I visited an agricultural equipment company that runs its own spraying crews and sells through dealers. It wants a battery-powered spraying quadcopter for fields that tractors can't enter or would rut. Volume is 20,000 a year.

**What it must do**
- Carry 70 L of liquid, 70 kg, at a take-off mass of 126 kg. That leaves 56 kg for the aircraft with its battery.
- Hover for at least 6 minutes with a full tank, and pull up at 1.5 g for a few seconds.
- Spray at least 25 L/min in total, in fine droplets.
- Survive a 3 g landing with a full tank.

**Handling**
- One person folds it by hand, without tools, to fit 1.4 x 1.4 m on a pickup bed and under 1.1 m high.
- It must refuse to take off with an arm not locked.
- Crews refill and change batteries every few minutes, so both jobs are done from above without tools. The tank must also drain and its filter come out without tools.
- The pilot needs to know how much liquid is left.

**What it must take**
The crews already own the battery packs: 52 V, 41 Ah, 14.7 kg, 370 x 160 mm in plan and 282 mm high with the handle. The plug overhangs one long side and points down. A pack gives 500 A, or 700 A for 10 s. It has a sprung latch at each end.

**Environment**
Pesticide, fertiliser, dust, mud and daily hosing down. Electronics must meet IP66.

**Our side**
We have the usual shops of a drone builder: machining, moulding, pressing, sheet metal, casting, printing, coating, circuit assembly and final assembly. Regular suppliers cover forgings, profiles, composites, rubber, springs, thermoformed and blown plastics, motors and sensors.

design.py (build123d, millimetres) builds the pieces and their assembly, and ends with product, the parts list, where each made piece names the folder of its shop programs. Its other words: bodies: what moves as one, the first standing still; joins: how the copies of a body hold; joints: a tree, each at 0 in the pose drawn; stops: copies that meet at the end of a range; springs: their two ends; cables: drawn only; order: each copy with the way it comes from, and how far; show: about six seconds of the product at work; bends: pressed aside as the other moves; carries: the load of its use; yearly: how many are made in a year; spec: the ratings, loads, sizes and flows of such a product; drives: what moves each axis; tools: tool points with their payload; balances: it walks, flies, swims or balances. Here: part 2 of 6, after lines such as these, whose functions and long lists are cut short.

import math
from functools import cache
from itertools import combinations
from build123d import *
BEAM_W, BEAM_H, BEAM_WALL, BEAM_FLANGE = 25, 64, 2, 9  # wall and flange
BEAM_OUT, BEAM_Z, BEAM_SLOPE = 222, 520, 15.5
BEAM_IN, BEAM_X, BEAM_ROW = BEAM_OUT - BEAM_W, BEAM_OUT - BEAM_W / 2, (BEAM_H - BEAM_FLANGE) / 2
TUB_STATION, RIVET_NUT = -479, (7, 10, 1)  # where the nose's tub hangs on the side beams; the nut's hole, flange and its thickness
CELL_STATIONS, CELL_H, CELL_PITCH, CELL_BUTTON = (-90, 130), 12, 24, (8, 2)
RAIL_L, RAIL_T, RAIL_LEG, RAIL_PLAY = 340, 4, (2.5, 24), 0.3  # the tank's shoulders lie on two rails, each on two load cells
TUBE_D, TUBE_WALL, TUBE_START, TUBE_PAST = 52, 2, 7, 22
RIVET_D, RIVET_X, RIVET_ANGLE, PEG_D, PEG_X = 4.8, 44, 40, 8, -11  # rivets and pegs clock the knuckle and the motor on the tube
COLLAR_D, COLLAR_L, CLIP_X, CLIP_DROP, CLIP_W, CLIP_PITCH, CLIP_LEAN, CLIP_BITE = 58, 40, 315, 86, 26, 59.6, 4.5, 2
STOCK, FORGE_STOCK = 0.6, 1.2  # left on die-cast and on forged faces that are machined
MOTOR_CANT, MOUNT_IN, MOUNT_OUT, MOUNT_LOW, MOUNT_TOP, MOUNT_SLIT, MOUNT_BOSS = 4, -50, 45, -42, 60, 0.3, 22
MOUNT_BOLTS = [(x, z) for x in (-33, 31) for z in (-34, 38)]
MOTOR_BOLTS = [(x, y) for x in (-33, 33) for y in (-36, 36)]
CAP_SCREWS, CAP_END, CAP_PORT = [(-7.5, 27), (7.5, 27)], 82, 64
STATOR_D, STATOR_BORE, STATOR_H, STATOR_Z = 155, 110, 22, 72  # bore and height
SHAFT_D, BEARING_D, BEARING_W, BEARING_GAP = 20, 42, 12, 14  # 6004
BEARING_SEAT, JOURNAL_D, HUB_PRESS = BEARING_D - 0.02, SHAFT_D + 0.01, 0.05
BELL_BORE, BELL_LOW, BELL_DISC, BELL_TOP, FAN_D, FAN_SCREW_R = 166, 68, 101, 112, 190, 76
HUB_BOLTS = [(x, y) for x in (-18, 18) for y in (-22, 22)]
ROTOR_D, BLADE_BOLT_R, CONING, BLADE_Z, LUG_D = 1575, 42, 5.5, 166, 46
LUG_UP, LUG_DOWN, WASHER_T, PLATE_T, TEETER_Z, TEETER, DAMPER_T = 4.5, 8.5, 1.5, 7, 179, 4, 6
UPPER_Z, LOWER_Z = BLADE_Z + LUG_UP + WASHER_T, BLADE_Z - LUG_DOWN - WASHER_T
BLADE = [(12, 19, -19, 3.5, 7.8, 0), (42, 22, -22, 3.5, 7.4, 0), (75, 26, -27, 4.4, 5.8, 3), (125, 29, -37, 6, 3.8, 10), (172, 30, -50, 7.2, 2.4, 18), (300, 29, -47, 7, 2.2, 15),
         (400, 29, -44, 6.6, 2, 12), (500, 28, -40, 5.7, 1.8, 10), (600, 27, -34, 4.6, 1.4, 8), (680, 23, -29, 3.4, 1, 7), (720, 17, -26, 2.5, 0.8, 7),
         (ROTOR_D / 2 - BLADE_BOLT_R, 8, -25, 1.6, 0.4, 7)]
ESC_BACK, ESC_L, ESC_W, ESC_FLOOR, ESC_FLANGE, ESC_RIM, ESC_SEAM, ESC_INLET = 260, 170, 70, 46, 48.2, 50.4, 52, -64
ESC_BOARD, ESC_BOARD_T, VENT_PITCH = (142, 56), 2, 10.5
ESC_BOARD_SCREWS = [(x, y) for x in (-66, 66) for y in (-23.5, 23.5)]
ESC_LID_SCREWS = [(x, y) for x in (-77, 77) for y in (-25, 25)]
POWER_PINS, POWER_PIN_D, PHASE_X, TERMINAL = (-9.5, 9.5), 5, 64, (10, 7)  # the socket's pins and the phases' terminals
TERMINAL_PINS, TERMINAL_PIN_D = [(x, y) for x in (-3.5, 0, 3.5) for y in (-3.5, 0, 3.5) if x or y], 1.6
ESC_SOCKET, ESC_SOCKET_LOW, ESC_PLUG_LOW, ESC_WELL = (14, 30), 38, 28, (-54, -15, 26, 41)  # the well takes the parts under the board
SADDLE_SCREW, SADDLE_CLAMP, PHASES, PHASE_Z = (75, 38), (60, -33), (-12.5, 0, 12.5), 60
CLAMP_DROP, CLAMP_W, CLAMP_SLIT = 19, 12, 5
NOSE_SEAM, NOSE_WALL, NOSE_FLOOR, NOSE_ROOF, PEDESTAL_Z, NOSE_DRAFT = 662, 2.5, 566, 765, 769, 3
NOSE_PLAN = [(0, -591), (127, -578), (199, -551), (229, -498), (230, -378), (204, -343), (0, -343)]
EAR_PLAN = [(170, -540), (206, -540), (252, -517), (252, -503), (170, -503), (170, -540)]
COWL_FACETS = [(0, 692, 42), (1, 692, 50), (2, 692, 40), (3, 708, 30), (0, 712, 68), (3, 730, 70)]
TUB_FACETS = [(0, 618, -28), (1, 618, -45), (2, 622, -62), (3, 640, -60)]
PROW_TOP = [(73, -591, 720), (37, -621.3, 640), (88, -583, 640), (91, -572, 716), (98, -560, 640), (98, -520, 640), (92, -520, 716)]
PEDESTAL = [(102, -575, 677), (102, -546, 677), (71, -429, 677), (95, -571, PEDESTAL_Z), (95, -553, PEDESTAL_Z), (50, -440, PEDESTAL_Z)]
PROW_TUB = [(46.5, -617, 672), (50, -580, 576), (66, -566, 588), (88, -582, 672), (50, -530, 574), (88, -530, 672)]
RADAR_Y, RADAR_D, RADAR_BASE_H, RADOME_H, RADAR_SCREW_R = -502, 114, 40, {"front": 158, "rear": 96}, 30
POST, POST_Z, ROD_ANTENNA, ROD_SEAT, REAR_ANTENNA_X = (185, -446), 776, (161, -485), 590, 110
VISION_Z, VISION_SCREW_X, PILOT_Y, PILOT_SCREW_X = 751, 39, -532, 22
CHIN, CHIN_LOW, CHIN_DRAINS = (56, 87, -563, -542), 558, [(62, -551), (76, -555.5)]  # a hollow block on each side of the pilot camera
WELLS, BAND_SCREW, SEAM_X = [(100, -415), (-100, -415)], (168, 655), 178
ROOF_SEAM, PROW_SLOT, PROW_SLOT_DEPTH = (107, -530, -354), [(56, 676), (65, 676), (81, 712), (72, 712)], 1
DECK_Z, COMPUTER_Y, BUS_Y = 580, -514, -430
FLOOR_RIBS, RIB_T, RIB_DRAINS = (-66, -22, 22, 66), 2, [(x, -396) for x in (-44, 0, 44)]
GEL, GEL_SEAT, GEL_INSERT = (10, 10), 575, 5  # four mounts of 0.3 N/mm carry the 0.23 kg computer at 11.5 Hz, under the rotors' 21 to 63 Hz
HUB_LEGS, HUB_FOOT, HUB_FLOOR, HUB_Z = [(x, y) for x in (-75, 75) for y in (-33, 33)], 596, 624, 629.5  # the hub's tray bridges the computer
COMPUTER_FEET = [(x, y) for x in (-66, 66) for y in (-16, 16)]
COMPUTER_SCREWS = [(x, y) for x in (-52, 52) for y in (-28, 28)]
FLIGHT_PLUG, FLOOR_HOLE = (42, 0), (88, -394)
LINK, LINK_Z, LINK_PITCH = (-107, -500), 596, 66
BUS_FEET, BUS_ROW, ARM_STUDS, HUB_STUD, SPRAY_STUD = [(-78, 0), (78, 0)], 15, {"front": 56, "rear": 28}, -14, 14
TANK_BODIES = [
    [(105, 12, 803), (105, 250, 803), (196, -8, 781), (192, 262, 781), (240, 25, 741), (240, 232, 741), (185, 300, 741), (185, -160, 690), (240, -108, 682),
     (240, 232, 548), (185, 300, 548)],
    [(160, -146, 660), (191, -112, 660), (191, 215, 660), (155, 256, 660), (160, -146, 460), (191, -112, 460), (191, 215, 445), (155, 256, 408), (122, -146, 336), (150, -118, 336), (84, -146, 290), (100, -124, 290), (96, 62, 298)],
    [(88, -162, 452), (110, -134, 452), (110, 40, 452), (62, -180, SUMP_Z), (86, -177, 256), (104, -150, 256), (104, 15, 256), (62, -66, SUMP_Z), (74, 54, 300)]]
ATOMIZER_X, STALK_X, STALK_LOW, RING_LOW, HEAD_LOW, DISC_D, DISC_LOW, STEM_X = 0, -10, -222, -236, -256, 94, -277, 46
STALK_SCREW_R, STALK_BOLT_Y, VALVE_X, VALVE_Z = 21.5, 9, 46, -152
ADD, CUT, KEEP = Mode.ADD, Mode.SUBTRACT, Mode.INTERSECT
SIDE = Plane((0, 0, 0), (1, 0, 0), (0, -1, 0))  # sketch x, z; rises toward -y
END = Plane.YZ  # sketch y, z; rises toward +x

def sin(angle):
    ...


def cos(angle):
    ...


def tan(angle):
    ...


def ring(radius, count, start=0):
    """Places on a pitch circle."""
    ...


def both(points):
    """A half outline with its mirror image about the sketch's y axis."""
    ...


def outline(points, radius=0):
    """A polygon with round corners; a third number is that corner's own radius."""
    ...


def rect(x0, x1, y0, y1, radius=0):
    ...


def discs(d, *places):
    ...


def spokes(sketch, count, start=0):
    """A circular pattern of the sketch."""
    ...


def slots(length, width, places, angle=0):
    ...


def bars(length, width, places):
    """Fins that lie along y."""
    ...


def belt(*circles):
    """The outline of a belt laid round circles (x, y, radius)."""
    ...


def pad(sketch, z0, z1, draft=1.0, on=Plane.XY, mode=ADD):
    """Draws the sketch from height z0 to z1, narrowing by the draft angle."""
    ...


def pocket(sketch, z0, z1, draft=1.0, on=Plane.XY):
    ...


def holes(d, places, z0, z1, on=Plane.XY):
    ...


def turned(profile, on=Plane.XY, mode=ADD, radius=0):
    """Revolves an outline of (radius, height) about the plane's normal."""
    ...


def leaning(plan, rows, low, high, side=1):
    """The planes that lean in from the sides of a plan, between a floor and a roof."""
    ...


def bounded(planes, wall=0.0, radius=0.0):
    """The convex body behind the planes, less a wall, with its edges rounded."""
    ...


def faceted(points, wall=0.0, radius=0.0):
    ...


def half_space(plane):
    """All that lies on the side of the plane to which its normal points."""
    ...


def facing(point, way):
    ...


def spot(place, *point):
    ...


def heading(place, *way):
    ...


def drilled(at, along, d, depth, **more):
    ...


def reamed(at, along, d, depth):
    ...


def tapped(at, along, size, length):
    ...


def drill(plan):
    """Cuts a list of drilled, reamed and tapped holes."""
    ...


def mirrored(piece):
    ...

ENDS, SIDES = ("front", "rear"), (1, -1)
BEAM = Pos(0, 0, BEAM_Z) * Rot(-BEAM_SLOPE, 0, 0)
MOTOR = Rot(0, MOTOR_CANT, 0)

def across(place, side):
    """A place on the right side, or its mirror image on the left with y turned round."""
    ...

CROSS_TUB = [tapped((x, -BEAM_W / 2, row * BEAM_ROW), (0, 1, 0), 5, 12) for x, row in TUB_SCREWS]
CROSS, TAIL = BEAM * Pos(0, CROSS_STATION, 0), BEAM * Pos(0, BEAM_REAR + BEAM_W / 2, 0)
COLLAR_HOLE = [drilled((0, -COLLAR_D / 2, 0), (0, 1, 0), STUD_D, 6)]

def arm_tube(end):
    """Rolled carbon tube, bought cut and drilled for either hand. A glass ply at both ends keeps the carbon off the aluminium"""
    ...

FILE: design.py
def make_front_tube():
    return arm_tube("front")


def make_rear_tube():
    return arm_tube("rear")


def make_arm_collar():
    with BuildPart() as p:
        pad(discs(COLLAR_D) - discs(TUBE_D), -COLLAR_L / 2, COLLAR_L / 2, 0, END)
        drill(COLLAR_HOLE)
    return p.part


MOUNT_FLANGE, MOUNT_WEB = 5, 13


def mount_holes(threaded):
    """The holes of the half on -y; the other half, which is its mirror image, takes the clamp screws' threads."""
    clamp = [(tapped((x, -MOUNT_SLIT, z), (0, -1, 0), 5, 14) if threaded else drilled((x, -MOUNT_BOSS, z), (0, 1, 0), 5.5, MOUNT_BOSS + 1)) for x, z in MOUNT_BOLTS]
    return [*clamp, *[drilled(spot(MOTOR, x, y, MOUNT_TOP), heading(MOTOR, 0, 0, -1), 6.6, MOUNT_FLANGE + 2) for x, y in MOTOR_BOLTS if y < 0],
            *[tapped((MOUNT_OUT, y, z), (-1, 0, 0), 3, 7) for y, z in CAP_SCREWS if y < 0], tapped((STALK_X, -STALK_BOLT_Y, MOUNT_LOW), (0, 0, 1), 4, 8)]


def mount_half(threaded, machined=True):
    """Half of the ribbed clamp that carries a motor on its tube."""
    top = Plane(MOTOR * Pos(0, 0, MOUNT_TOP))
    under = lambda x: (MOUNT_TOP - MOUNT_FLANGE) / cos(MOTOR_CANT) - x * tan(MOTOR_CANT)
    x0, x1, low = MOUNT_IN, MOUNT_OUT, MOUNT_LOW
    with BuildPart() as p:
        pad(outline([(x0, 70), (x0, low + 8, 3), (x0 + 7, low, 3), (x1, low, 2), (x1, 70)]), MOUNT_SLIT, 43, 0.6, SIDE)
        pad(outline([(1, 71), (-43, 71), (-43, 50), (-35, 30), (-33, -8), (-MOUNT_BOSS, -30), (-MOUNT_BOSS, low - 1), (1, low - 1)]), x0 - 1, x1 + 1, 0, END, KEEP)
        add(half_space(top), mode=CUT)
        ribs = (x0 + 1.5, -20, -2, 18, x1 - 1.5)
        for a, b in zip(ribs, ribs[1:]):
            foot = [(a + 1.5, low + 9), (a + 7, low + 3)] if a == ribs[0] else [(a + 1.5, low + 3)]
            pocket(outline([*foot, (b - 1.5, low + 3), (b - 1.5, under(b - 1.5) + 0.1), (a + 1.5, under(a + 1.5) + 0.1)], 1.5), 43, MOUNT_WEB + 2.5, 0.6, SIDE)
        pocket(outline([(x0 + 3, low + 9), (x0 + 8.5, low + 3), (x1 - 3, low + 3), (x1 - 3, under(x1 - 3)), (x0 + 3, under(x0 + 3))], 1.5), MOUNT_SLIT, MOUNT_WEB, 1.5, SIDE)
        with BuildPart(mode=Mode.PRIVATE) as saddle:
            turned([(0, x0 + 1), (TUBE_D / 2 + 3, x0 + 1), (TUBE_D / 2 + 3, TUBE_PAST + 2.5), (25, TUBE_PAST + 3), (25, x1 - 1), (0, x1 - 1)], END)
            add(half_space(SIDE.offset(MOUNT_WEB + 1)), mode=KEEP)
        add(saddle.part)
        pad(outline([(x0 + 1, -29), (TUBE_PAST + 2.5, -29), (TUBE_PAST + 3, -25), (x1 - 1, -25), (x1 - 1, 25), (TUBE_PAST + 3, 25), (TUBE_PAST + 2.5, 29), (x0 + 1, 29)]), MOUNT_WEB + 1, MOUNT_SLIT, 1.5, SIDE)
        for x, z in MOUNT_BOLTS:
            pad(discs(9.8, (x, z)), MOUNT_WEB, MOUNT_BOSS, 1, SIDE)
            pad(rect(x - 4.7, x + 4.7, low + 1 if z < 0 else z - 4.7, -20 if z < 0 and x < TUBE_PAST else z + 4.7, 3), MOUNT_WEB + 1, MOUNT_SLIT, 1.5, SIDE)
            if not machined:
                pocket(discs(3.8, (x, z)), MOUNT_SLIT, 14, 1, SIDE)
        pad(rect(STALK_X - 3.8, STALK_X + 3.8, low + 1, -27), MOUNT_WEB + 1, MOUNT_SLIT, 1, SIDE)
        for z in {z for _, z in CAP_SCREWS}:
            pad(rect(x1 - 11, x1 - 1, z - 3, z + 3), MOUNT_WEB + 1, MOUNT_SLIT, 1, SIDE)
        turned([(0, x0 - 1), (TUBE_D / 2, x0 - 1), (TUBE_D / 2, TUBE_PAST + 0.1), (22, TUBE_PAST), (22, x1 + 1), (0, x1 + 1)], END, CUT)
        pad(discs(PEG_D, (PEG_X, 0)), TUBE_D / 2 + 1, TUBE_D / 2 - 2.5, 1, SIDE)
        turned([(0, 1), (15.5, 1), (15.5, -2), (11, -2), (11, -MOUNT_FLANGE - 1), (0, -MOUNT_FLANGE - 1)], top, CUT)  # clears the circlip and the shaft's end
        if machined:
            drill(mount_holes(threaded))
    return p.part


def make_mount_plain():
    return mount_half(False)


def make_mount_threaded():
    return mirrored(mount_half(True))


def end_cap(wall):
    points = [(MOUNT_OUT - 10, 33.5, 24), (MOUNT_OUT - 10, 24, 36), (MOUNT_OUT - 10, 33.5, -28), (MOUNT_OUT - 10, 22, -42.5), (CAP_END - 10, 32, 22), (CAP_END - 10, 23, 34.5),
              (CAP_END - 10, 32, -26), (CAP_END - 10, 21, -39), (CAP_END, 19, 24), (CAP_END, 19, -29)]
    return faceted([(x, side * y, z) for x, y, z in points for side in SIDES], wall)


def cap_port():
    return pad(slots(25, 15, [(CAP_PORT, 0)], 90), -33, -70, 0, mode=Mode.PRIVATE)


def make_end_cap():
    """Closes the mount; hose and lead leave through its floor on the rear arms, and it drains the front ones."""
    with BuildPart() as wells:
        for y, z in CAP_SCREWS:
            pad(slots(24, 11.4, [(y, z + 6.3)], 90), CAP_END, MOUNT_OUT, 0.6, END)
        add(end_cap(1), mode=KEEP)
    with BuildPart() as p:
        add(end_cap(0))
        add(end_cap(2.4), mode=CUT)
        add(half_space(END.offset(MOUNT_OUT)), mode=KEEP)
        add(wells.part)
        pocket(discs(7, *CAP_SCREWS), CAP_END, MOUNT_OUT + 3, 0.6, END)
        holes(3.4, CAP_SCREWS, MOUNT_OUT - 1, MOUNT_OUT + 4, END)
        add(cap_port(), mode=CUT)
    return p.part


# ---------------------------------------------------------------- speed controller
def saddle_section(wall):
    r = TUBE_D / 2 + 3 - wall
    return discs(2 * r) + outline([(0, 0), (-r * cos(20), -r * sin(20)), (wall - ESC_W / 2, 8), (wall - ESC_W / 2, 60), (0, 60)])


def saddle_room():
    half = ESC_L / 2
    with BuildPart() as p:
        pad(rect(3 - half, half - 3, -30, 62), 0, 36, 0.6, SIDE)
        pad(saddle_section(3), -half, half, 0, END, KEEP)
    return p.part


def make_saddle():
    """Half of the vented cradle under a speed controller; two alike close round the tube."""
    half = ESC_L / 2
    with BuildPart() as p:
        pad(rect(-half - 0.3, half + 0.3, -34, ESC_FLANGE), MOUNT_SLIT, 36, 0.6, SIDE)
        pad(saddle_section(0), -half - 1, half + 1, 0, END, KEEP)
        for side in SIDES:
            pad(slots(13, 8.4, [(side * SADDLE_CLAMP[0], SADDLE_CLAMP[1] + 2.3)], 90), MOUNT_SLIT, 8, 1, SIDE)
        add(saddle_room(), mode=CUT)
        holes(TUBE_D, [(0, 0)], -half - 1, half + 1, END)
        pocket(slots(28, 5, [(k * VENT_PITCH, 25) for k in range(-5, 6)], 90), 36, 30, 2, SIDE)
        holes(4.5, [(side * SADDLE_SCREW[0], SADDLE_SCREW[1]) for side in SIDES], 30, 36, SIDE)
        holes(3.8, [SADDLE_CLAMP], 0, 9, SIDE)
        holes(2.8, [(-SADDLE_CLAMP[0], SADDLE_CLAMP[1])], 0, 9, SIDE)
    return p.part


ESC_HALF = ESC_W / 2 - 3
SINK_SIDES = [tapped((x * SADDLE_SCREW[0], side * (ESC_HALF - 0.1), SADDLE_SCREW[1]), (0, -side, 0), 4, 9) for x in SIDES for side in SIDES]
SINK_LID = [tapped((x, y, ESC_SEAM), (0, 0, -1), 3, 7) for x, y in ESC_LID_SCREWS]
SINK_BOARD = [tapped((x, y, ESC_FLOOR + 1), (0, 0, -1), 3, 7.5) for x, y in ESC_BOARD_SCREWS]


VENT_PATCH, VENT_HOLE = (10, 0.4), 3  # a membrane lets a sealed case breathe, so that it draws no water in as it cools
SINK_VENT = [drilled((-42, 0, ESC_WELL[3] - 2.4), (0, 0, 1), VENT_HOLE, 4)]


def socket_plan(play=0.0):
    x, y = (size / 2 + play for size in ESC_SOCKET)
    return rect(ESC_INLET - x, ESC_INLET + x, -y, y, 3)


def make_controller_sink(machined=True):
    """The finned tray of a speed controller. Its flange lies on the saddle and carries the lid's gasket; four pads set the squeeze."""
    half, side, (x0, x1, y, deep) = ESC_L / 2 - 3.6, ESC_HALF - 0.2, ESC_WELL
    with BuildPart() as p:
        pad(rect(-ESC_L / 2, ESC_L / 2, -ESC_W / 2, ESC_W / 2, 1), ESC_FLANGE, ESC_RIM)
        pad(rect(-half, half, -side, side, 3), ESC_FLANGE, ESC_FLOOR - 3)
        pad(discs(6.6, *ESC_LID_SCREWS), ESC_RIM - 1, ESC_SEAM, 3)
        pad(bars(2 * ESC_HALF - 3, 2.6, [(k + 0.5) * VENT_PITCH for k in range(-3, 6)]), ESC_FLOOR - 2, 30, 1.5)
        pad(rect(x0 - 2.4, x1 + 2.4, -y - 2.4, y + 2.4, 4), ESC_FLOOR - 2, deep - 2.4, 2)
        for way in SIDES:
            pad(rect(way * 71.6, way * 78.4, -ESC_HALF, ESC_HALF, 1), ESC_FLANGE, 34, 0.6)
        pocket(outline(both([(72.5, -29.5), (72.5, -20.5), (half - 2.4, -20.5), (half - 2.4, 20.5), (72.5, 20.5), (72.5, 29.5)]), 1.5), ESC_SEAM, ESC_FLOOR, 2)
        pocket(rect(x0, x1, -y, y, 2), ESC_FLOOR, deep, 2)
        pad(discs(6.6, *ESC_BOARD_SCREWS), ESC_FLOOR, ESC_FLOOR + 1, 5)
        pad(discs(6.6, *ESC_BOARD_SCREWS), ESC_FLOOR - 2, 35.5, 2)
        pocket(rect(PHASE_X - 6.5, PHASE_X + 6.5, -19, 19, 1.5), ESC_FLOOR, ESC_FLOOR - 1.4, 5)  # clears the terminals' pins
        pocket(socket_plan(0.2), ESC_FLOOR, ESC_FLOOR - 3, 2)
        if machined:
            drill(SINK_SIDES + SINK_LID + SINK_BOARD + SINK_VENT)
    return p.part


ESC_GASKET_T = 2.5  # squeezed to 1.6; it is soft enough to leave the lid flat between its screws


def controller_gasket_plan():
    return rect(-ESC_L / 2, ESC_L / 2, -ESC_W / 2, ESC_W / 2, 1) - rect(4.5 - ESC_L / 2, ESC_L / 2 - 4.5, 4.5 - ESC_W / 2, ESC_W / 2 - 4.5, 1)


def make_controller_gasket():
    with BuildPart() as p:
        pad(controller_gasket_plan(), 0, ESC_GASKET_T, 0)
    return p.part


LID_DECK, HUMP_TOP, LENS_X, FIN_FIRST, FIN_PITCH = 62, 73, -74, -6, 5.6
SCREW_SEAL = (6.4, 3.1, 1)  # a bonded washer under each screw that enters a sealed case
ESC_LID_HOLES = [*[drilled((x, y, LID_DECK), (0, 0, -1), 3.4, 12) for x, y in ESC_LID_SCREWS], drilled((LENS_X, 0, LID_DECK), (0, 0, -1), 8, 4)]
GROMMET_T, GROMMET_HALF, GROMMET_TOP = 5, 18.6, 65.5


def lid_bodies(wall):
    """The deck, and the humps over the capacitors and over the terminals."""
    half, side = ESC_L / 2, ESC_W / 2
    box = lambda rows: [(x, s * y, z) for x0, x1, y, z in rows for x in (x0, x1) for s in SIDES]
    return [faceted(box(rows), wall) for rows in ([(-half - 0.2, half + 0.2, side + 0.2, 48), (0.4 - half, half - 0.4, side - 0.4, 58), (2 - half, half - 2, side - 4, LID_DECK)],
                                                  [(-66, -11, 31, 48), (-65, -12, 29, 66), (-62, -14, 25, HUMP_TOP)], [(54, half - 0.6, 23, 48), (56, half - 1.6, 21, 69)])]


def phase_notch(squeeze=0.0):
    """Open at the seam, so that the lid goes on after the phase leads are screwed down."""
    return outline(both([(GROMMET_HALF + squeeze, ESC_SEAM), (GROMMET_HALF - 0.6 + squeeze, GROMMET_TOP + squeeze, 4)]))


def make_controller_lid(machined=True):
    with BuildPart() as p:
        add(lid_bodies(0))
        add(lid_bodies(2.2), mode=CUT)
        add(half_space(Plane.XY.offset(ESC_SEAM)), mode=KEEP)
        pocket(phase_notch(), ESC_L / 2 - 6, ESC_L / 2 + 1, 0, END)
        pad(discs(7, *ESC_LID_SCREWS), LID_DECK - 1, ESC_SEAM, 2)
        pad(slots(58, 2.8, [(FIN_FIRST + FIN_PITCH * k, 0) for k in range(11)], 90), LID_DECK - 1, 71, 3)
        pocket(slots(46, 2.8, [(FIN_FIRST - FIN_PITCH * (k + 0.5), 0) for k in range(2, 10)], 90), HUMP_TOP, HUMP_TOP - 0.8, 10)  # the fins run on over the hump, as shallow ribs
        if machined:
            drill(ESC_LID_HOLES)
    return p.part


def grommet_plan():
    return phase_notch(0.2) - discs(6, *[(y, PHASE_Z) for y in PHASES])


def make_grommet():
    """Threaded onto the motor's three leads before their lugs are crimped."""
    with BuildPart() as p:
        pad(grommet_plan(), 0, GROMMET_T, 0)
    return p.part


def make_status_lens():
    with BuildPart() as p:
        pad(rect(LENS_X - 7, LENS_X + 7, -19, 19, 3), LID_DECK, LID_DECK + 3.5, 20)
        pad(discs(7.8, (LENS_X, 0)), LID_DECK, LID_DECK - 1.5, 3)
    return p.part


BOARD_T = 1.6


def board(size, screws_at, thickness=BOARD_T):
    with BuildPart() as p:
        pad(rect(-size[0] / 2, size[0] / 2, -size[1] / 2, size[1] / 2, 2), 0, thickness, 0)
        holes(3.2, screws_at, 0, thickness)
    return p.part

def make_controller_board():
    with BuildPart() as p:
        add(board(ESC_BOARD, ESC_BOARD_SCREWS, ESC_BOARD_T))
        holes(POWER_PIN_D + 0.2, [(ESC_INLET, y) for y in POWER_PINS], 0, ESC_BOARD_T)
        holes(TERMINAL_PIN_D + 0.2, [(PHASE_X + x, middle + y) for middle in PHASES for x, y in TERMINAL_PINS], 0, ESC_BOARD_T)
    return p.part


THERMAL_PAD, PAD_T = (-13, 55, -27, 27), 1.25  # the board squeezes it to 1


def make_thermal_pad():
    with BuildPart() as p:
        pad(rect(*THERMAL_PAD, 2), 0, PAD_T, 0)
    return p.part


# ---------------------------------------------------------------- motor
BEARING_Z = (MOUNT_TOP, MOUNT_TOP + BEARING_W + BEARING_GAP)
BEARING_TOP, STATOR_TOP, BASE_FLOOR = BEARING_Z[1] + BEARING_W, STATOR_Z + STATOR_H, MOUNT_TOP + 3
BASE_HOLES = [tapped((x, y, MOUNT_TOP), (0, 0, 1), 6, 13) for x, y in MOTOR_BOLTS]
STATOR_SEAT = STATOR_BORE - 0.06  # the bond line


def make_motor_base(machined=True):
    """Carries the stator on its outer wall and both bearings in its tube."""
    z0, seat, bore = MOUNT_TOP, STATOR_SEAT / 2, BEARING_SEAT / 2
    with BuildPart() as p:
        turned([(bore - 0.3, z0 - STOCK), (84, z0 - STOCK), (83.6, z0 + 6.5), (81, z0 + 6.5), (80.6, BASE_FLOOR), (57.6, BASE_FLOOR), (57.2, STATOR_Z + 0.4), (seat + 0.7, STATOR_Z + 0.4),
                (seat + 0.3, STATOR_TOP), (52.4, STATOR_TOP), (51.6, BASE_FLOOR), (25.8, BASE_FLOOR), (25, BEARING_TOP + 2), (17.9, BEARING_TOP + 2), (18, BEARING_TOP - 0.4),
                (bore - 0.9, BEARING_TOP - 0.4)])
        for x, y in MOTOR_BOLTS:
            angle = math.degrees(math.atan2(y, x))
            pad(discs(10, (x, y)), BASE_FLOOR - 1, z0 + 19)
            pad(slots(22, 3, [(35 * cos(angle), 35 * sin(angle))], angle), BASE_FLOOR - 1, z0 + 16, 1.5)
            if not machined:
                pocket(discs(4.4, (x, y)), z0 - STOCK, z0 + 15, 1.5)
        pocket(spokes(slots(38, 17, [(69, 0)], 90), 8), BASE_FLOOR, z0 - STOCK, 3)
        if machined:
            turned([(0, z0 - 1), (90, z0 - 1), (90, z0), (bore + 0.5, z0), (bore, z0 + 0.5), (bore, BEARING_TOP), (0, BEARING_TOP)], mode=CUT)
            turned([(seat, STATOR_Z), (60, STATOR_Z), (60, STATOR_TOP), (seat - 0.5, STATOR_TOP), (seat, STATOR_TOP - 0.5)], mode=CUT)
            drill(BASE_HOLES)
    return p.part


BELL_DECK, RING_TOP = BELL_DISC + 3, STATOR_TOP + 2
FAN_SCREWS = ring(FAN_SCREW_R, 4, 45)
BELL_HUB = [tapped((x, y, BELL_TOP), (0, 0, -1), 6, 11) for x, y in HUB_BOLTS]
BELL_FAN = [tapped((x, y, BELL_DECK + 3), (0, 0, -1), 3, 8) for x, y in FAN_SCREWS]


def make_bell(machined=True):
    """The motor's rotor: a skirt for the magnet ring, a vented disc and the hub that the shaft is pressed into."""
    r, bore = BELL_BORE / 2, SHAFT_D / 2
    with BuildPart() as p:
        turned([(bore - 0.7, BELL_TOP), (35, BELL_TOP), (35.5, BELL_DECK), (FAN_D / 2 - 1.2, BELL_DECK), (FAN_D / 2 - 1, BELL_DECK - 2), (r + 2.9, BELL_DECK - 2), (r + 2.3, BELL_LOW),
                (r - 0.3, BELL_LOW), (r - 0.7, RING_TOP - 0.4), (r - 1.6, RING_TOP - 0.4), (r - 1.8, BELL_DISC), (33, BELL_DISC), (32, BELL_DECK), (13.6, BELL_DECK),
                (13.3, BEARING_TOP - 0.4), (bore - 0.3, BEARING_TOP - 0.4)])
        pad(discs(8, *FAN_SCREWS), BELL_DECK - 1, BELL_DECK + 3, 3)
        pocket(spokes(outline([(42, -10), (68, -20), (68, 20), (42, 10)], 5), 8), BELL_DECK, BELL_DISC, 3)
        if machined:
            turned([(0, BELL_LOW), (r + 0.5, BELL_LOW), (r, BELL_LOW + 0.5), (r, RING_TOP), (20, RING_TOP), (20, BEARING_TOP), (bore, BEARING_TOP), (bore, BELL_TOP), (0, BELL_TOP)], mode=CUT)
            drill(BELL_HUB + BELL_FAN)
    return p.part


def make_fan_cover():
    """Its vanes draw cooling air up through the windings and out at the rim."""
    under = BELL_TOP - 2
    with BuildPart() as p:
        turned([(36.2, BELL_TOP), (FAN_D / 2 - 1.2, BELL_TOP), (FAN_D / 2, under), (36, under)])
        pad(spokes(rect(80.5, 93.5, -0.8, 0.8), 32), under, BELL_DECK, 1.5)
        pad(discs(9, *FAN_SCREWS), under, BELL_DECK + 3, 3)
        pocket(discs(6.4, *FAN_SCREWS), BELL_TOP, under - 1, 2)
        holes(3.3, FAN_SCREWS, BELL_DECK, BELL_TOP)
    return p.part


SHAFT_HEAD, SHAFT_LOW, SHAFT_BORE, CLIP_GROOVE = (26, 3), MOUNT_TOP - 4.5, 12, (19, 1.3)  # the groove is that of DIN 471 20
SHIM_T = 0.5  # chosen from 0.1 to 0.9 to fill what the stack leaves above the circlip
CLIP_Z = MOUNT_TOP - SHIM_T


def make_motor_shaft():
    r, hub, head, top = JOURNAL_D / 2, (SHAFT_D + HUB_PRESS) / 2, SHAFT_HEAD[0] / 2, BELL_TOP + SHAFT_HEAD[1]
    with BuildPart() as p:
        turned([(SHAFT_BORE / 2, top), (head - 0.5, top), (head, top - 0.5), (head, BELL_TOP), (hub, BELL_TOP), (hub, BEARING_TOP + 1), (r, BEARING_TOP + 0.5), (r, CLIP_Z),
                (CLIP_GROOVE[0] / 2, CLIP_Z), (CLIP_GROOVE[0] / 2, CLIP_Z - CLIP_GROOVE[1]), (r, CLIP_Z - CLIP_GROOVE[1]), (r, SHAFT_LOW + 0.8), (r - 0.8, SHAFT_LOW), (SHAFT_BORE / 2, SHAFT_LOW)])
    return p.part


SPACER_D, INNER_SPACER_D, SPACER_WALL = 41, 25, 2


def spacer(d):
    with BuildPart() as p:
        pad(discs(d) - discs(d - 2 * SPACER_WALL), 0, BEARING_GAP, 0)
    return p.part


def make_bearing_spacer():
    return spacer(SPACER_D)


def make_inner_spacer():
    """The press's anvil backs both inner rings through it while the shaft goes in, so that the balls carry nothing"""
    return spacer(INNER_SPACER_D)


# ---------------------------------------------------------------- hub and blades
FORK_FOOT, FORK_IN, FORK_OUT, BARREL_HALF, STOP_X = BELL_TOP + 7, 19.5, 27.4, 18.3, 23.3
DAMPER, DAMPER_Z = (40, 26), LOWER_Z - PLATE_T - DAMPER_T + 0.6  # the pad is squeezed 0.6
FORK_HOLES = [*[drilled((x, y, FORK_FOOT), (0, 0, -1), 6.6, 9) for x, y in HUB_BOLTS], reamed((0, -FORK_OUT, TEETER_Z), (0, 1, 0), 8, 2 * FORK_OUT)]


def make_hub_fork(machined=True):
    """Stands on the bell; the blade clamp rocks between its cheeks on a rubber pad."""
    lean = lambda z: (TEETER_Z - z) * tan(0.6)
    with BuildPart() as cheek:
        pad(belt((-9, BELL_TOP + 4, 3.4), (9, BELL_TOP + 4, 3.4), (0, TEETER_Z, 10.5)), -30, 30, 0, SIDE)
        low, high = BELL_TOP + 3, TEETER_Z + 12
        pad(outline([(FORK_IN - lean(low), low), (FORK_OUT + lean(low), low), (FORK_OUT + lean(high), high), (FORK_IN - lean(high), high)]), -20, 20, 0, END, KEEP)
    with BuildPart() as p:
        pad(rect(-25, 25, -29, 29, 7), BELL_TOP, FORK_FOOT, 1.5)
        add([cheek.part, Rot(0, 0, 180) * cheek.part])
        pad(rect(-24.3, 24.3, -15, 15, 2), FORK_FOOT - 1, DAMPER_Z, 1.5)
        for side in SIDES:  # the stops
            pad(rect(side * 20.3, side * STOP_X, -12, 12), DAMPER_Z, TEETER_Z - ((TEETER_Z - LOWER_Z + PLATE_T) + STOP_X * sin(TEETER)) / cos(TEETER), 1.5)
        pocket(rect(-20, 20, -11, 11), BELL_TOP, DAMPER_Z - 4, 1.5)
        pocket(spokes(rect(-9, 9, FORK_IN + 2.05, FORK_OUT - 2.05), 2), BELL_TOP, BELL_TOP + 13, 2.5)
        pocket(discs(SHAFT_HEAD[0] + 0.3), BELL_TOP, BELL_TOP + 3.5, 1.5)
        if machined:
            drill(FORK_HOLES)
    return p.part


BLADE_BOLTS, BLADE_BOLT_D = [(side * BLADE_BOLT_R, 0) for side in SIDES], 10
UPPER_HOLES = [*[drilled((x, y, UPPER_Z), (0, 0, 1), BLADE_BOLT_D, PLATE_T + 2) for x, y in BLADE_BOLTS], reamed((0, -BARREL_HALF - FORGE_STOCK, TEETER_Z), (0, 1, 0), 10, 2 * (BARREL_HALF + FORGE_STOCK))]
LOWER_HOLES = [drilled((x, y, LOWER_Z), (0, 0, -1), BLADE_BOLT_D, PLATE_T + 2) for x, y in BLADE_BOLTS]
EAR_RECESS, BARREL_X = 2.3, 13


def clamp_plate(z, way):
    pad(rect(-BLADE_BOLT_R, BLADE_BOLT_R, -17, 17), z, z + way * PLATE_T, 5)
    pad(discs(LUG_D + 3, *BLADE_BOLTS), z, z + way * PLATE_T, 5)
    pocket(discs(LUG_D - 8, *BLADE_BOLTS), z + way * PLATE_T, z + way * (PLATE_T - EAR_RECESS), 20)


def make_upper_clamp(machined=True):
    with BuildPart() as barrel:
        pad(belt((-9, UPPER_Z - 2, 3), (9, UPPER_Z - 2, 3), (0, TEETER_Z, 9.5)), -25, 25, 0, SIDE)
        pad(rect(-15, 15, -BARREL_HALF - FORGE_STOCK, BARREL_HALF + FORGE_STOCK), UPPER_Z, UPPER_Z + 20, 1.5, mode=KEEP)
    with BuildPart() as p:
        clamp_plate(UPPER_Z, 1)
        add(barrel.part)
        if machined:
            pad(spokes(rect(-BARREL_X, BARREL_X, BARREL_HALF, 25), 2), UPPER_Z - 1, UPPER_Z + 20, 0, mode=CUT)
            drill(UPPER_HOLES)
    return p.part


def make_lower_clamp(machined=True):
    with BuildPart() as p:
        clamp_plate(LOWER_Z, -1)
        if machined:
            drill(LOWER_HOLES)
    return p.part


def make_teeter_pad():
    with BuildPart() as p:
        pad(rect(-DAMPER[0] / 2, DAMPER[0] / 2, -DAMPER[1] / 2, DAMPER[1] / 2, 3), 0, DAMPER_T, 0)
    return p.part


SLEEVE = (14, BLADE_BOLT_D + 0.1, UPPER_Z - LOWER_Z)  # the nut draws both ears hard onto it
BLADE_SPRING, LUG_PLAY = (22, 14.6, 1.2), 0.2  # a wave spring in the lug sets the folding friction, 1 N m
CORE_LUG_D, CORE_T, CORE_Z, CORE_END, PIP_D, PIP_EVERY, GATE_FLAT = LUG_D - 7, 4.4, (LUG_UP - LUG_PLAY - LUG_DOWN) / 2, 690, 3, 4, 0.5


def make_blade_washer():
    with BuildPart() as p:
        pad(discs(LUG_D + 2) - discs(SLEEVE[0] + 0.3), 0, WASHER_T, 0)
    return p.part


def blade_rows():
    """Rows at even steps, on curves that pass through the named ones and never overshoot them."""
    rates = [[(v - u) / (b[0] - a[0]) for u, v in zip(a, b)] for a, b in zip(BLADE, BLADE[1:])]
    slopes = [rates[0], *([2 * p * q / (p + q) if p * q > 0 else 0 for p, q in zip(a, b)] for a, b in zip(rates, rates[1:])), rates[-1]]
    rows, count = [], 36
    for i in range(count + 1):
        x = BLADE[0][0] + (BLADE[-1][0] - BLADE[0][0]) * i / count
        k = min(sum(row[0] <= x for row in BLADE) - 1, len(BLADE) - 2)
        h = BLADE[k + 1][0] - BLADE[k][0]
        t = (x - BLADE[k][0]) / h
        rows.append([(1 + 2 * t) * (1 - t) ** 2 * a + t * (1 - t) ** 2 * h * p + t * t * (3 - 2 * t) * b + t * t * (t - 1) * h * q
                     for a, b, p, q in zip(BLADE[k], BLADE[k + 1], slopes[k], slopes[k + 1])])
    return rows


def chord_point(x, y, pitch):
    return Vector(x, y, y * tan(pitch) + (math.hypot(max(x - 130, 0), 40) - 40) * tan(CONING))


def ovality(x):
    return max(0, min(1, (125 - x) / 75))


def aerofoil(x, lead, trail, above, below, pitch):
    """Near the root the section is a full oval. Further out it is cambered, an eighth of its chord thick, and has its mass a third of the chord behind its nose. Both edges keep a land."""
    foil, full = [(0, 0), (0.02, 2.1), (0.35, 0.5), (0.5, 0), (1, 0)], [(0, 0), (0.25, 1.9), (0.5, 0.2), (0.75, 1.9), (1, 0)]
    poles = [[u + (v - u) * ovality(x) for u, v in zip(a, b)] for a, b in zip(foil, full)]
    up, low = ([chord_point(x, lead + (trail - lead) * s, pitch) + Vector(0, 0, land + high * h) for s, h in poles] for land, high in ((0.5, above), (-0.5, -below)))
    return [Edge.make_bezier(*up), Edge.make_line(up[-1], low[-1]), Edge.make_bezier(*low), Edge.make_line(low[0], up[0])]


def between_skins(row, along, up):
    """A point of a section, by its shares of the way from the nose and from the underside."""
    top, _, bottom, _ = aerofoil(*row)
    return bottom @ along + (top @ along - bottom @ along) * up


def core_span(row):
    """Where the section's thick part begins and ends."""
    return 0.07, 0.52 + 0.38 * math.sqrt(ovality(row[0]))


def core_section(row):
    """The middle third of the section's thick part, with a land at both edges."""
    nose, tail = core_span(row)
    first, last = (between_skins(row, along, 1 / 2) for along in (nose, tail))
    up, low = ([first + land, *[between_skins(row, along, share) for along in (nose + 0.06, (nose + tail) / 2, tail - 0.06)], last + land]
               for share, land in ((2 / 3, (0, 0, 0.45)), (1 / 3, (0, 0, -0.45))))
    return up + low[::-1]


def core_rows():
    return [row for row in blade_rows() if row[0] < CORE_END]


def lug_plan(d):
    """Round, with a flat for the gate."""
    return discs(d) & rect(GATE_FLAT - d / 2, d, -d, d)


@cache
def blade_body():
    """Solid, for stiffness in twist: even in damp nylon it is free of flutter to 2800 rpm."""
    top, lug = LUG_UP - LUG_PLAY, lug_plan(LUG_D)
    with BuildPart() as p:
        loft([Face(Wire(aerofoil(*row))) for row in blade_rows()])
        pad(lug, 0, top)
        pad(lug, 0, -LUG_DOWN)
        pocket(discs(BLADE_SPRING[0] + 0.6), top, LUG_UP - BLADE_SPRING[2], 3)
        holes(SLEEVE[0] + 0.2, [(0, 0)], -10, 10)
    return p.part


@cache
def blade_core():
    """The first of a blade's two shots, so that no wall that sets at once is over 4.5; pips stand it off both halves of the second mould"""
    pips = [*[Vector(x, y, CORE_Z) for x, y in ring(15, 3, 60)], *[between_skins(row, 0.28, 1 / 2) for row in core_rows()[2::PIP_EVERY]]]
    with BuildPart() as p:
        loft([Face(Wire.make_polygon(core_section(row))) for row in core_rows()])
        for way in SIDES:
            pad(lug_plan(CORE_LUG_D), CORE_Z, CORE_Z + way * CORE_T / 2)
            for pip in pips:
                pad(discs(PIP_D, (pip.X, pip.Y)), pip.Z, pip.Z + way * 8, 3)
    return p.part


@cache
def make_blade_core_anticlockwise():
    with BuildPart() as p:
        add(blade_core())
        add(blade_body(), mode=KEEP)
    return p.part


def make_blade_core_clockwise():
    return mirrored(make_blade_core_anticlockwise())


@cache
def make_blade_anticlockwise():
    with BuildPart() as p:
        add(blade_body())
        add(blade_core(), mode=CUT)
    return p.part


def make_blade_clockwise():
    return mirrored(make_blade_anticlockwise())


# ---------------------------------------------------------------- nose
def mirror_pairs(point):
    return [(side * point[0], point[1]) for side in SIDES]


def shell_bodies(facets, draft, low, high, ear):
    """The planes of the nose's main body and of its two ears."""
    band = lambda plan: [(k, NOSE_SEAM, draft) for k in range(len(plan) - 1)]
    right, left = (leaning(NOSE_PLAN, band(NOSE_PLAN) + facets, low, high, side) for side in SIDES)
    return [right + [plane for plane in left if plane[0].X < -1e-6], *[leaning(EAR_PLAN, band(EAR_PLAN), *ear, side) for side in SIDES]]


def band(x, z, lean, side):
    """A place on the band round the nose, facing out of it."""
    (x0, y0), (x1, y1) = NOSE_PLAN[1:3]
    normal = leaning(NOSE_PLAN, [(1, NOSE_SEAM, lean)], 0, 0)[2][0]
    along = Vector(x1 - x0, y1 - y0).normalized()
    return across(Location(Plane((x, y0 + (x - x0) * along.Y / along.X, NOSE_SEAM), along, normal)) * Pos(0, z - NOSE_SEAM), side)


def seam_grooves(lean):
    for side in SIDES:
        holes(1.8, [(0, 0.3)], -60, 60, Plane(band(SEAM_X, NOSE_SEAM, lean, side) * SIDE.location))


BAND = [band(*BAND_SCREW, -NOSE_DRAFT, side) for side in SIDES]


@cache
def cowl(wall):
    """The upper shell's outer body, less a wall."""
    with BuildPart() as p:
        add([*[bounded(planes, wall) for planes in shell_bodies(COWL_FACETS, NOSE_DRAFT, 640, NOSE_ROOF, (640, 672))], faceted(both(PROW_TOP), wall), faceted(both(PEDESTAL), wall)])
        for x, y in mirror_pairs(POST):
            turned([(0, 700), (30.5 - wall, 700), (27 - wall, POST_Z - wall, 2), (0, POST_Z - wall)], Plane((x, y, 0)))
    return p.part


def cowl_notches():
    """Round the front corners, and round the battery's plug."""
    with BuildPart() as p:
        for side in SIDES:
            pad(outline([(-499, 650), (-498, 695), (-400, 695), (-362, 668), (-361, 650)]), side * 192, side * 260, 0, END)
        pad(rect(-66, 66, -396, -300, 10), 650, NOSE_ROOF + 2, 0.8)
    return p.part


def prow_slots():
    """The sunk strips beside the prow, and the way of the slide that forms them."""
    with BuildPart() as p:
        for side in SIDES:
            pad(outline([(side * x, z) for x, z in PROW_SLOT], 1), 560, 680, 0, SIDE)
        add(cowl(PROW_SLOT_DEPTH), mode=CUT)
    return p.part


def roof_seams():
    x, front, back = ROOF_SEAM
    with BuildPart() as p:
        pad(Sketch([rect(side * x - 0.7, side * x + 0.7, front, back) for side in SIDES]), NOSE_ROOF + 1, 730, 0)
        add(cowl(PROW_SLOT_DEPTH), mode=CUT)
    return p.part


PEDESTAL_RISE = Vector(PEDESTAL[3]) - Vector(PEDESTAL[0])
VISION = Plane((0, PEDESTAL[3][1] - (PEDESTAL_Z - VISION_Z) * PEDESTAL_RISE.Y / PEDESTAL_RISE.Z, VISION_Z), (1, 0, 0), (0, -PEDESTAL_RISE.Z, PEDESTAL_RISE.Y))
VISION_HOLES = [drilled(VISION.from_local_coords((side * VISION_SCREW_X, 0)), -VISION.z_dir, 1.8, 10) for side in SIDES]
RADAR_SCREWS = ring(RADAR_SCREW_R, 4, 45)


BAND_THREADS = [drilled(spot(place, 0, 0, -NOSE_WALL), heading(place, 0, 0, -1), 1.8, 13) for place in BAND]
BAND_HOLES = [drilled(place.position, heading(place, 0, 0, -1), 2.6, 4) for place in BAND]


def make_nose_cowl(machined=True):
    with BuildPart() as ribs:
        for side, place in zip(SIDES, BAND):
            way, root = heading(place, 0, 0, 1), spot(place, 0, 0, -6)
            pad(slots(20, 5.7, [(root.X, root.Y)], math.degrees(math.atan2(way.Y, way.X))), 712, root.Z - 6, 0.6)
            pad(rect(-6, 6, -20, 20), -NOSE_WALL, 8, 0, Plane(place), CUT)
            pad(slots(16, 4.9, [(side * VISION_SCREW_X, -566)], 90), 770, VISION_Z - 5, 0.6)
        add(cowl(NOSE_WALL / 2), mode=KEEP)
    with BuildPart() as p:
        add(cowl(0))
        add([cowl(NOSE_WALL), half_space(-Plane.XY.offset(NOSE_SEAM)), cowl_notches()], mode=CUT)
        add(ribs.part)
        add([prow_slots(), roof_seams()], mode=CUT)
        seam_grooves(NOSE_DRAFT)
        holes(3.8, WELLS, NOSE_ROOF - 3, NOSE_ROOF + 1)
        holes(4.5, [(x, y + RADAR_Y) for x, y in RADAR_SCREWS], PEDESTAL_Z - 3, PEDESTAL_Z + 1)
        holes(12.4, mirror_pairs(POST), POST_Z - 3, POST_Z + 1)
        if machined:
            drill(COWL_HOLES)
    return p.part


COWL_HOLES = [*VISION_HOLES, *BAND_THREADS, drilled(VISION.origin, -VISION.z_dir, 8, 4), drilled((0, RADAR_Y, POST_Z), (0, 0, -1), 14, 12)]
TUB_BACK = Plane(CROSS * Pos(0, -BEAM_W / 2, 0) * Rot(-90, 0, 0))
TUB_HOLES = [drilled(spot(CROSS, h["at"]), heading(CROSS, 0, -1, 0), 5.5, 4) for h in CROSS_TUB]
TUB_SIDE = BEAM * facing((BEAM_IN, TUB_STATION, 0), (-1, 0, 0))
TUB_SIDE_HOLES = [drilled(across(TUB_SIDE, side).position, (-side, 0, 0), 5.5, 6) for side in SIDES]
HUB_BOSS_WEB = HUB_FOOT - 13
TUB_BOSSES = [(x, y + BUS_Y) for x, y in BUS_FEET]
GEL_BOSSES, HUB_BOSSES = ([(x, y + COMPUTER_Y) for x, y in places] for places in (COMPUTER_FEET, HUB_LEGS))
LINK_FEET = [(LINK[0], LINK[1] - side * LINK_PITCH / 2) for side in SIDES]
LINK_PORTS = {"hub": (16, 18), "pilot": (16, -18), "vision": (16, 0), ("front", 1): (-16, -21), ("front", -1): (-16, -7), ("rear", 1): (-16, 7), ("rear", -1): (-16, 21)}


WELL_TOP = NOSE_ROOF - NOSE_WALL


def well(wall):
    """The inside of a hollow post, and a wall; it ends in the core hole of its screw."""
    return [(0, 560), (8 + wall, 560), (2.6 + wall, WELL_TOP - 18), (1.5 + wall, WELL_TOP - 14), (1.4 + wall, WELL_TOP), (0, WELL_TOP)]


@cache
def tub(wall):
    """The lower shell's outer body, less a wall; it steps in beside the beams, is screwed to their front ends, and two hollow posts rise from it to the cowl."""
    with BuildPart() as p:
        add([*[bounded(planes, wall) for planes in shell_bodies(TUB_FACETS, -NOSE_DRAFT, NOSE_FLOOR, 672, (622, 672))], faceted(both(PROW_TUB), wall)])
        pad(discs(27 - 2 * wall, *mirror_pairs(ROD_ANTENNA)), 625, ROD_SEAT + wall, 3)
        x0, x1, y0, y1 = CHIN
        pad(Sketch([rect(*sorted((side * (x0 + wall), side * (x1 - wall))), y0 + wall, y1 - wall, 4 - wall) for side in SIDES]), 595, CHIN_LOW + wall, 1.5)
        add(half_space(TUB_BACK.offset(-wall)), mode=CUT)
        for side in SIDES:
            pillow = BEAM_IN - RIVET_NUT[2] - 0.87 - wall
            step = [(BEAM_IN - 6 - wall, -300), (BEAM_IN - 6 - wall, -451 - wall * 0.4), (pillow, -455 - wall * 0.4), (pillow, -490.7 - wall * 0.6), (208, -499 - wall), (300, -499 - wall), (300, -300)]
            pocket(outline([(side * x, y) for x, y in step]), 590, 680, 0.8)
        for x, y in WELLS:
            turned(well(wall), Plane((x, y, 0)), CUT)
    return p.part


def tub_notches():
    with BuildPart() as p:
        for side in SIDES:
            pad(outline([(-441, 670), (-438, 630, 8), (-400, 621, 8), (-378, 621, 3), (-375, 670)]), side * 187, side * 200, 0, END)
    return p.part


def make_nose_tub(machined=True):
    with BuildPart() as ribs:
        pad(Sketch([rect(x - RIB_T / 2, x + RIB_T / 2, -600, -370) for x in FLOOR_RIBS]), CHIN_LOW, DECK_Z - 0.5, 0.6)
        pocket(discs(GEL[0] + 5, *GEL_BOSSES), GEL_SEAT - 0.5, DECK_Z, -1)
        for x, y in HUB_BOSSES:
            pad(discs(8, (x, y)), CHIN_LOW, HUB_FOOT, 0.6)
        add(tub(NOSE_WALL / 2), mode=KEEP)
    with BuildPart() as p:
        add(tub(0))
        add([tub(NOSE_WALL), half_space(Plane.XY.offset(NOSE_SEAM)), tub_notches()], mode=CUT)
        with BuildPart():
            for x, y in WELLS:
                turned(well(NOSE_WALL), Plane((x, y, 0)))
                turned(well(0), Plane((x, y, 0)), CUT)
            add(half_space(Plane.XY.offset(NOSE_SEAM)), mode=KEEP)
        seam_grooves(-NOSE_DRAFT)
        add(ribs.part)
        pocket(discs(2.9, *HUB_BOSSES), HUB_FOOT, HUB_BOSS_WEB + 1, 0.5)
        pocket(discs(4.8, *HUB_BOSSES), CHIN_LOW, HUB_BOSS_WEB - 1, 0.6)
        pad(discs(8.6, *GEL_BOSSES), NOSE_FLOOR + 2, GEL_SEAT)
        holes(4, GEL_BOSSES, GEL_SEAT - GEL_INSERT - 1.5, GEL_SEAT)
        holes(5, RIB_DRAINS, NOSE_FLOOR - 1, NOSE_FLOOR + 3)
        holes(3, [place for drain in CHIN_DRAINS for place in mirror_pairs(drain)], CHIN_LOW - 1, CHIN_LOW + NOSE_WALL)
        pad(discs(7.8, *TUB_BOSSES), NOSE_FLOOR + 2, DECK_Z)
        pocket(discs(2.9, *TUB_BOSSES), DECK_Z, NOSE_FLOOR + 2, 0.5)
        for (x, y), floor in zip(LINK_FEET, (577, 571.5)):
            pad(discs(7.8, (x, y)), floor, LINK_Z)
            pocket(discs(2.9, (x, y)), LINK_Z, floor + 2, 0.5)
        pilots = mirror_pairs((PILOT_SCREW_X, PILOT_Y))
        pad(discs(7, *pilots), NOSE_FLOOR + 2, DECK_Z - 0.5)
        holes(2.3, pilots, NOSE_FLOOR - 1, DECK_Z + 1)
        holes(8, [(0, PILOT_Y)], NOSE_FLOOR - 1, NOSE_FLOOR + 3)
        holes(14, mirror_pairs(FLOOR_HOLE), NOSE_FLOOR - 1, NOSE_FLOOR + 3)  # they drain the nose, and pass the leads to the tank and the lamp
        holes(6.4, mirror_pairs(ROD_ANTENNA), ROD_SEAT - 1, ROD_SEAT + 3)
        if machined:
            drill([*TUB_HOLES, *TUB_SIDE_HOLES, *BAND_HOLES])
    return p.part


def make_radar_base():
    r = RADAR_D / 2
    with BuildPart() as p:
        turned([(7, 0), (r, 0), (r - 0.3, RADAR_BASE_H - 10), (r - 0.7, RADAR_BASE_H - 10), (r - 0.8, RADAR_BASE_H), (r - 3.2, RADAR_BASE_H), (r - 3.3, RADAR_BASE_H + 6), (r - 5.2, RADAR_BASE_H + 6), (r - 5.8, 3), (7, 3)])
        holes(4.5, RADAR_SCREWS, -1, 4)
    return p.part


def radome(end):
    r, top = RADAR_D / 2 - 0.8, RADAR_BASE_H + RADOME_H[end]
    with BuildPart() as p:
        turned([(r - 2.3, RADAR_BASE_H), (r, RADAR_BASE_H), (r - 2.2, top, 4), (0, top), (0, top - 2.3), (r - 4.5, top - 2.3, 2)])
    return p.part


def make_front_radome():
    return radome("front")


def make_rear_radome():
    return radome("rear")


RADAR_DROP, REAR_RADAR_X, RADAR_TABS = 70, 80, (17, 31)
BRACKET_HOLES = [drilled((RADAR_DROP - CLAMP_DROP, -CLAMP_SLIT / 2, z), (0, 1, 0), 4.5, CLAMP_SLIT + 2) for z in RADAR_TABS]


def make_radar_bracket(machined=True):
    """Closes the rear radar's base and hangs it from two clamps; x is up."""
    with BuildPart() as p:
        pad(discs(RADAR_D), 0, 9, 3)
        pocket(discs(RADAR_D - 7), 9, 3.5, 3)
        pad(discs(46), 3, 40, 3)
        pad(rect(20, RADAR_DROP - 12, -CLAMP_SLIT / 2 - 0.08, CLAMP_SLIT / 2 + 0.08), 0, 38, 0.6)
        pocket(discs(40), 0, 37, 3)
        holes(8, [(0, 0)], 36, 41)
        holes(4.5, RADAR_SCREWS, -1, 4)
        if machined:
            drill(BRACKET_HOLES)
    return p.part


COMPUTER_BOARD, COMPUTER_BASE_T, COMPUTER_SEAT, COMPUTER_TOP, COMPUTER_INLET = (112, 64), 3, 10, 29, 19
COMPUTER_GASKET_T, COVER_LOW = 3, COMPUTER_BASE_T + 2  # the cover's posts stand on the board, and so squeeze the foam by a third
COMPUTER_THREADS = [tapped((x, y, COMPUTER_SEAT), (0, 0, -1), 3, 6) for x, y in COMPUTER_SCREWS]
COMPUTER_MOUNTS = [drilled((x, y, COMPUTER_BASE_T), (0, 0, -1), 3.4, 5) for x, y in COMPUTER_FEET]
COMPUTER_VENT = [drilled((-44, 0, 0), (0, 0, 1), VENT_HOLE, 5)]
COVER_HOLES = [*[drilled((x, y, COMPUTER_TOP), (0, 0, -1), 3.4, 19) for x, y in COMPUTER_SCREWS], drilled((59.5, 0, COMPUTER_INLET), (-1, 0, 0), 11, 4)]


def round_board(margin):
    x, y = (size / 2 + margin for size in COMPUTER_BOARD)
    return rect(-x, x, -y, y, max(margin + 1.5, 1))

def make_computer_base(machined=True):
    """Its rim stiffens it and centres the gasket and the cover; the threads are blind."""
    with BuildPart() as p:
        pad(outline(both([(62, -38), (62, -23), (72, -22), (72, 22), (62, 23), (62, 38)]), 3), 0, COMPUTER_BASE_T, 2)
        pad(round_board(1.3) - round_board(-1.2), COMPUTER_BASE_T, COMPUTER_SEAT - 2, 2)
        pad(discs(7.4, *COMPUTER_SCREWS), 2, COMPUTER_SEAT, 2)
        if machined:
            drill(COMPUTER_THREADS + COMPUTER_MOUNTS + COMPUTER_VENT)
    return p.part


def computer_gasket_plan():
    return round_board(5.5) - round_board(1.4)


def make_computer_gasket():
    with BuildPart() as p:
        pad(computer_gasket_plan(), 0, COMPUTER_GASKET_T, 0)
    return p.part


def make_computer_cover(machined=True):
    with BuildPart() as p:
        pad(round_board(3.5), COVER_LOW, COMPUTER_TOP)
        pad(round_board(5.5), COVER_LOW, COVER_LOW + 2.5, 2)
        pocket(round_board(1.5), COVER_LOW, COMPUTER_TOP - 2)
        pad(discs(6.6, *COMPUTER_SCREWS), COMPUTER_TOP - 1, COMPUTER_SEAT + BOARD_T, 1.5)
        pad(bars(62, 2.6, [7 * k for k in range(-6, 7)]), COMPUTER_TOP - 1, COMPUTER_TOP + 4, 2)
        if machined:
            drill(COVER_HOLES)
    return p.part


HUB_WALL, POTTING_TOP = 2, HUB_Z + BOARD_T + 7  # the resin covers every part's leads and the feet of the sealed sockets


def hub_room():
    """Inside the tray, less the board's bosses."""
    with BuildPart() as p:
        pad(round_board(1.5), POTTING_TOP + 1.5, HUB_FLOOR + HUB_WALL)
        pocket(discs(6.4, *COMPUTER_SCREWS), HUB_FLOOR + HUB_WALL, HUB_Z)
    return p.part


def make_hub_tray():
    """Stands on four hollow legs, so that none of the hub's leads bears on the computer's mounts"""
    with BuildPart() as p:
        for level in (POTTING_TOP + 1.5, HUB_FLOOR):
            pad(round_board(1.6 + HUB_WALL), HUB_FLOOR + 3, level)
        for x, y in HUB_LEGS:
            pad(belt((x, y, 7), (x * 0.66, y * 0.85, 6), (x * 0.66, y * 0.3, 6)), HUB_FLOOR + 3, HUB_FLOOR)
        pad(discs(11.8, *HUB_LEGS), HUB_FLOOR, HUB_FOOT)
        pad(discs(6.4, *COMPUTER_SCREWS), HUB_FLOOR, HUB_FLOOR - 1.5)
        add(hub_room(), mode=CUT)
        pocket(discs(8.2, *HUB_LEGS), HUB_FLOOR + 3, HUB_FOOT + 2.5)
        holes(3.8, HUB_LEGS, HUB_FOOT - 1, HUB_FOOT + 3)
        pocket(discs(2.4, *COMPUTER_SCREWS), HUB_Z, HUB_FLOOR, 0.5)
    return p.part


def make_hub_potting():
    """As it has set round the board and its screws."""
    with BuildPart() as p:
        add(hub_room())
        add([half_space(Plane.XY.offset(POTTING_TOP)), Pos(0, 0, HUB_Z) * make_hub_board()], mode=CUT)
        holes(5.6, COMPUTER_SCREWS, HUB_Z, HUB_Z + BOARD_T + 2.5)
    return p.part


def make_flight_board():
    return board(COMPUTER_BOARD, COMPUTER_SCREWS)


def make_hub_board():
    return board(COMPUTER_BOARD, COMPUTER_SCREWS)


BUS_BAR, CARRIER_T, BAR_Z, BAR_SCREW_X = (128, 20, 3), 2.5, 12, 42
TRAY, TRAY_WALL, TRAY_TOP, BUS_COVER_T = (68, 41), 2, 27, 2  # half its length and width
BUS_STUDS = [*[side * x for side in SIDES for x in ARM_STUDS.values()], HUB_STUD, SPRAY_STUD]
BUS_HOLES = [(6.5, 0), *[(5.5, x) for x in BUS_STUDS], *[(3.8, side * BAR_SCREW_X) for side in SIDES]]
BAR_SCREWS, BAR_TOP = [(side * BAR_SCREW_X, pole * BUS_ROW) for pole in SIDES for side in SIDES], BAR_Z + BUS_BAR[2]
ARM_LUG, MAIN_LUG, FUSE_LUG = (5, 1.5, 9.5, 11, 18), (6, 2.5, 13, 14, 18), (5, 1.5, 10, 11, 36)  # stud, palm, barrel's diameter, its distance and height
DISC_SPRING = {5: (11, 5.3, 1.2), 6: (14, 6.4, 1.5)}  # DIN 6796, drawn flat


def tray_plan(wall=0.0):
    x, y = (size - wall for size in TRAY)
    return rect(-x, x, -y, y, 7 - wall)


def make_bus_carrier():
    """A closed tray. Each lug is clamped on its bar between a disc spring and a nut, with no plastic in the stack; the cups only keep the nuts from turning."""
    cups = lambda wall: [rect(x - flats / 2 - wall, x + flats / 2 + wall, y - flats * 0.58 - wall, y + flats * 0.58 + wall) for y in (-BUS_ROW, BUS_ROW) for x, flats in ((0, 10.5), *[(x, 8.5) for x in BUS_STUDS])]
    with BuildPart() as p:
        pad(tray_plan(), 0, TRAY_TOP, 0.6)
        pad(slots(2 * BUS_FEET[1][0] + 12, 14, [(0, 0)]), 0, CARRIER_T)
        pocket(tray_plan(TRAY_WALL + 0.2), TRAY_TOP, CARRIER_T, 0.6)
        pad(rect(1.5 - TRAY[0], TRAY[0] - 1.5, -1.1, 1.1), 2, TRAY_TOP - 6, 0.6)
        pad(Sketch(cups(1.6)), 2, BAR_Z, 0.6)
        pad(discs(7.4, *BAR_SCREWS), 2, BAR_Z)
        pocket(Sketch(cups(0)), BAR_Z, CARRIER_T, 0.6)
        pocket(discs(2.9, *BAR_SCREWS), BAR_Z, 1.5, 0.5)
        holes(3.8, BUS_FEET, -1, 4)
    return p.part


def make_bus_cover():
    """Plugs the tray and closes round the sleeved barrel of every lug, so that no live metal lies open in the nose"""
    plug = TRAY_WALL + 0.05
    with BuildPart() as p:
        pad(tray_plan(), TRAY_TOP, TRAY_TOP + BUS_COVER_T)
        pad(tray_plan(plug) - tray_plan(plug + 1.5), TRAY_TOP, TRAY_TOP - 4, 0.6)
        for pole in SIDES:
            for x in (0, *BUS_STUDS):
                _, _, barrel, out, _ = MAIN_LUG if x == 0 else FUSE_LUG if pole > 0 and x in (HUB_STUD, SPRAY_STUD) else ARM_LUG
                holes(barrel - 0.3, [(x, pole * (BUS_ROW + out))], TRAY_TOP, TRAY_TOP + BUS_COVER_T)
    return p.part


def make_bus_bar():
    length, width, thick = BUS_BAR
    with BuildPart() as p:
        pad(rect(-length / 2, length / 2, -width / 2, width / 2, 3), 0, thick, 0)
        for d, x in BUS_HOLES:
            holes(d, [(x, 0)], 0, thick)
    return p.part


# ---------------------------------------------------------------- tank
SHOULDER = BEAM * Pos(0, 0, BEAM_H / 2 + CELL_H + RAIL_T)
INSERT_D, INSERT_L, INSERT_RIM_D, INSERT_RIM, CELL_X = 12, 10, 20, 1, 208


def tank_bodies():
    """The upper body's shoulders follow the side beams."""
    shoulder = lambda x, y: (x, y, SHOULDER.position.Z - (y - SHOULDER.position.Y) * tan(BEAM_SLOPE))
    return [TANK_BODIES[0] + [shoulder(185, -160), shoulder(240, -108), shoulder(240, 190)], *TANK_BODIES[1:]]
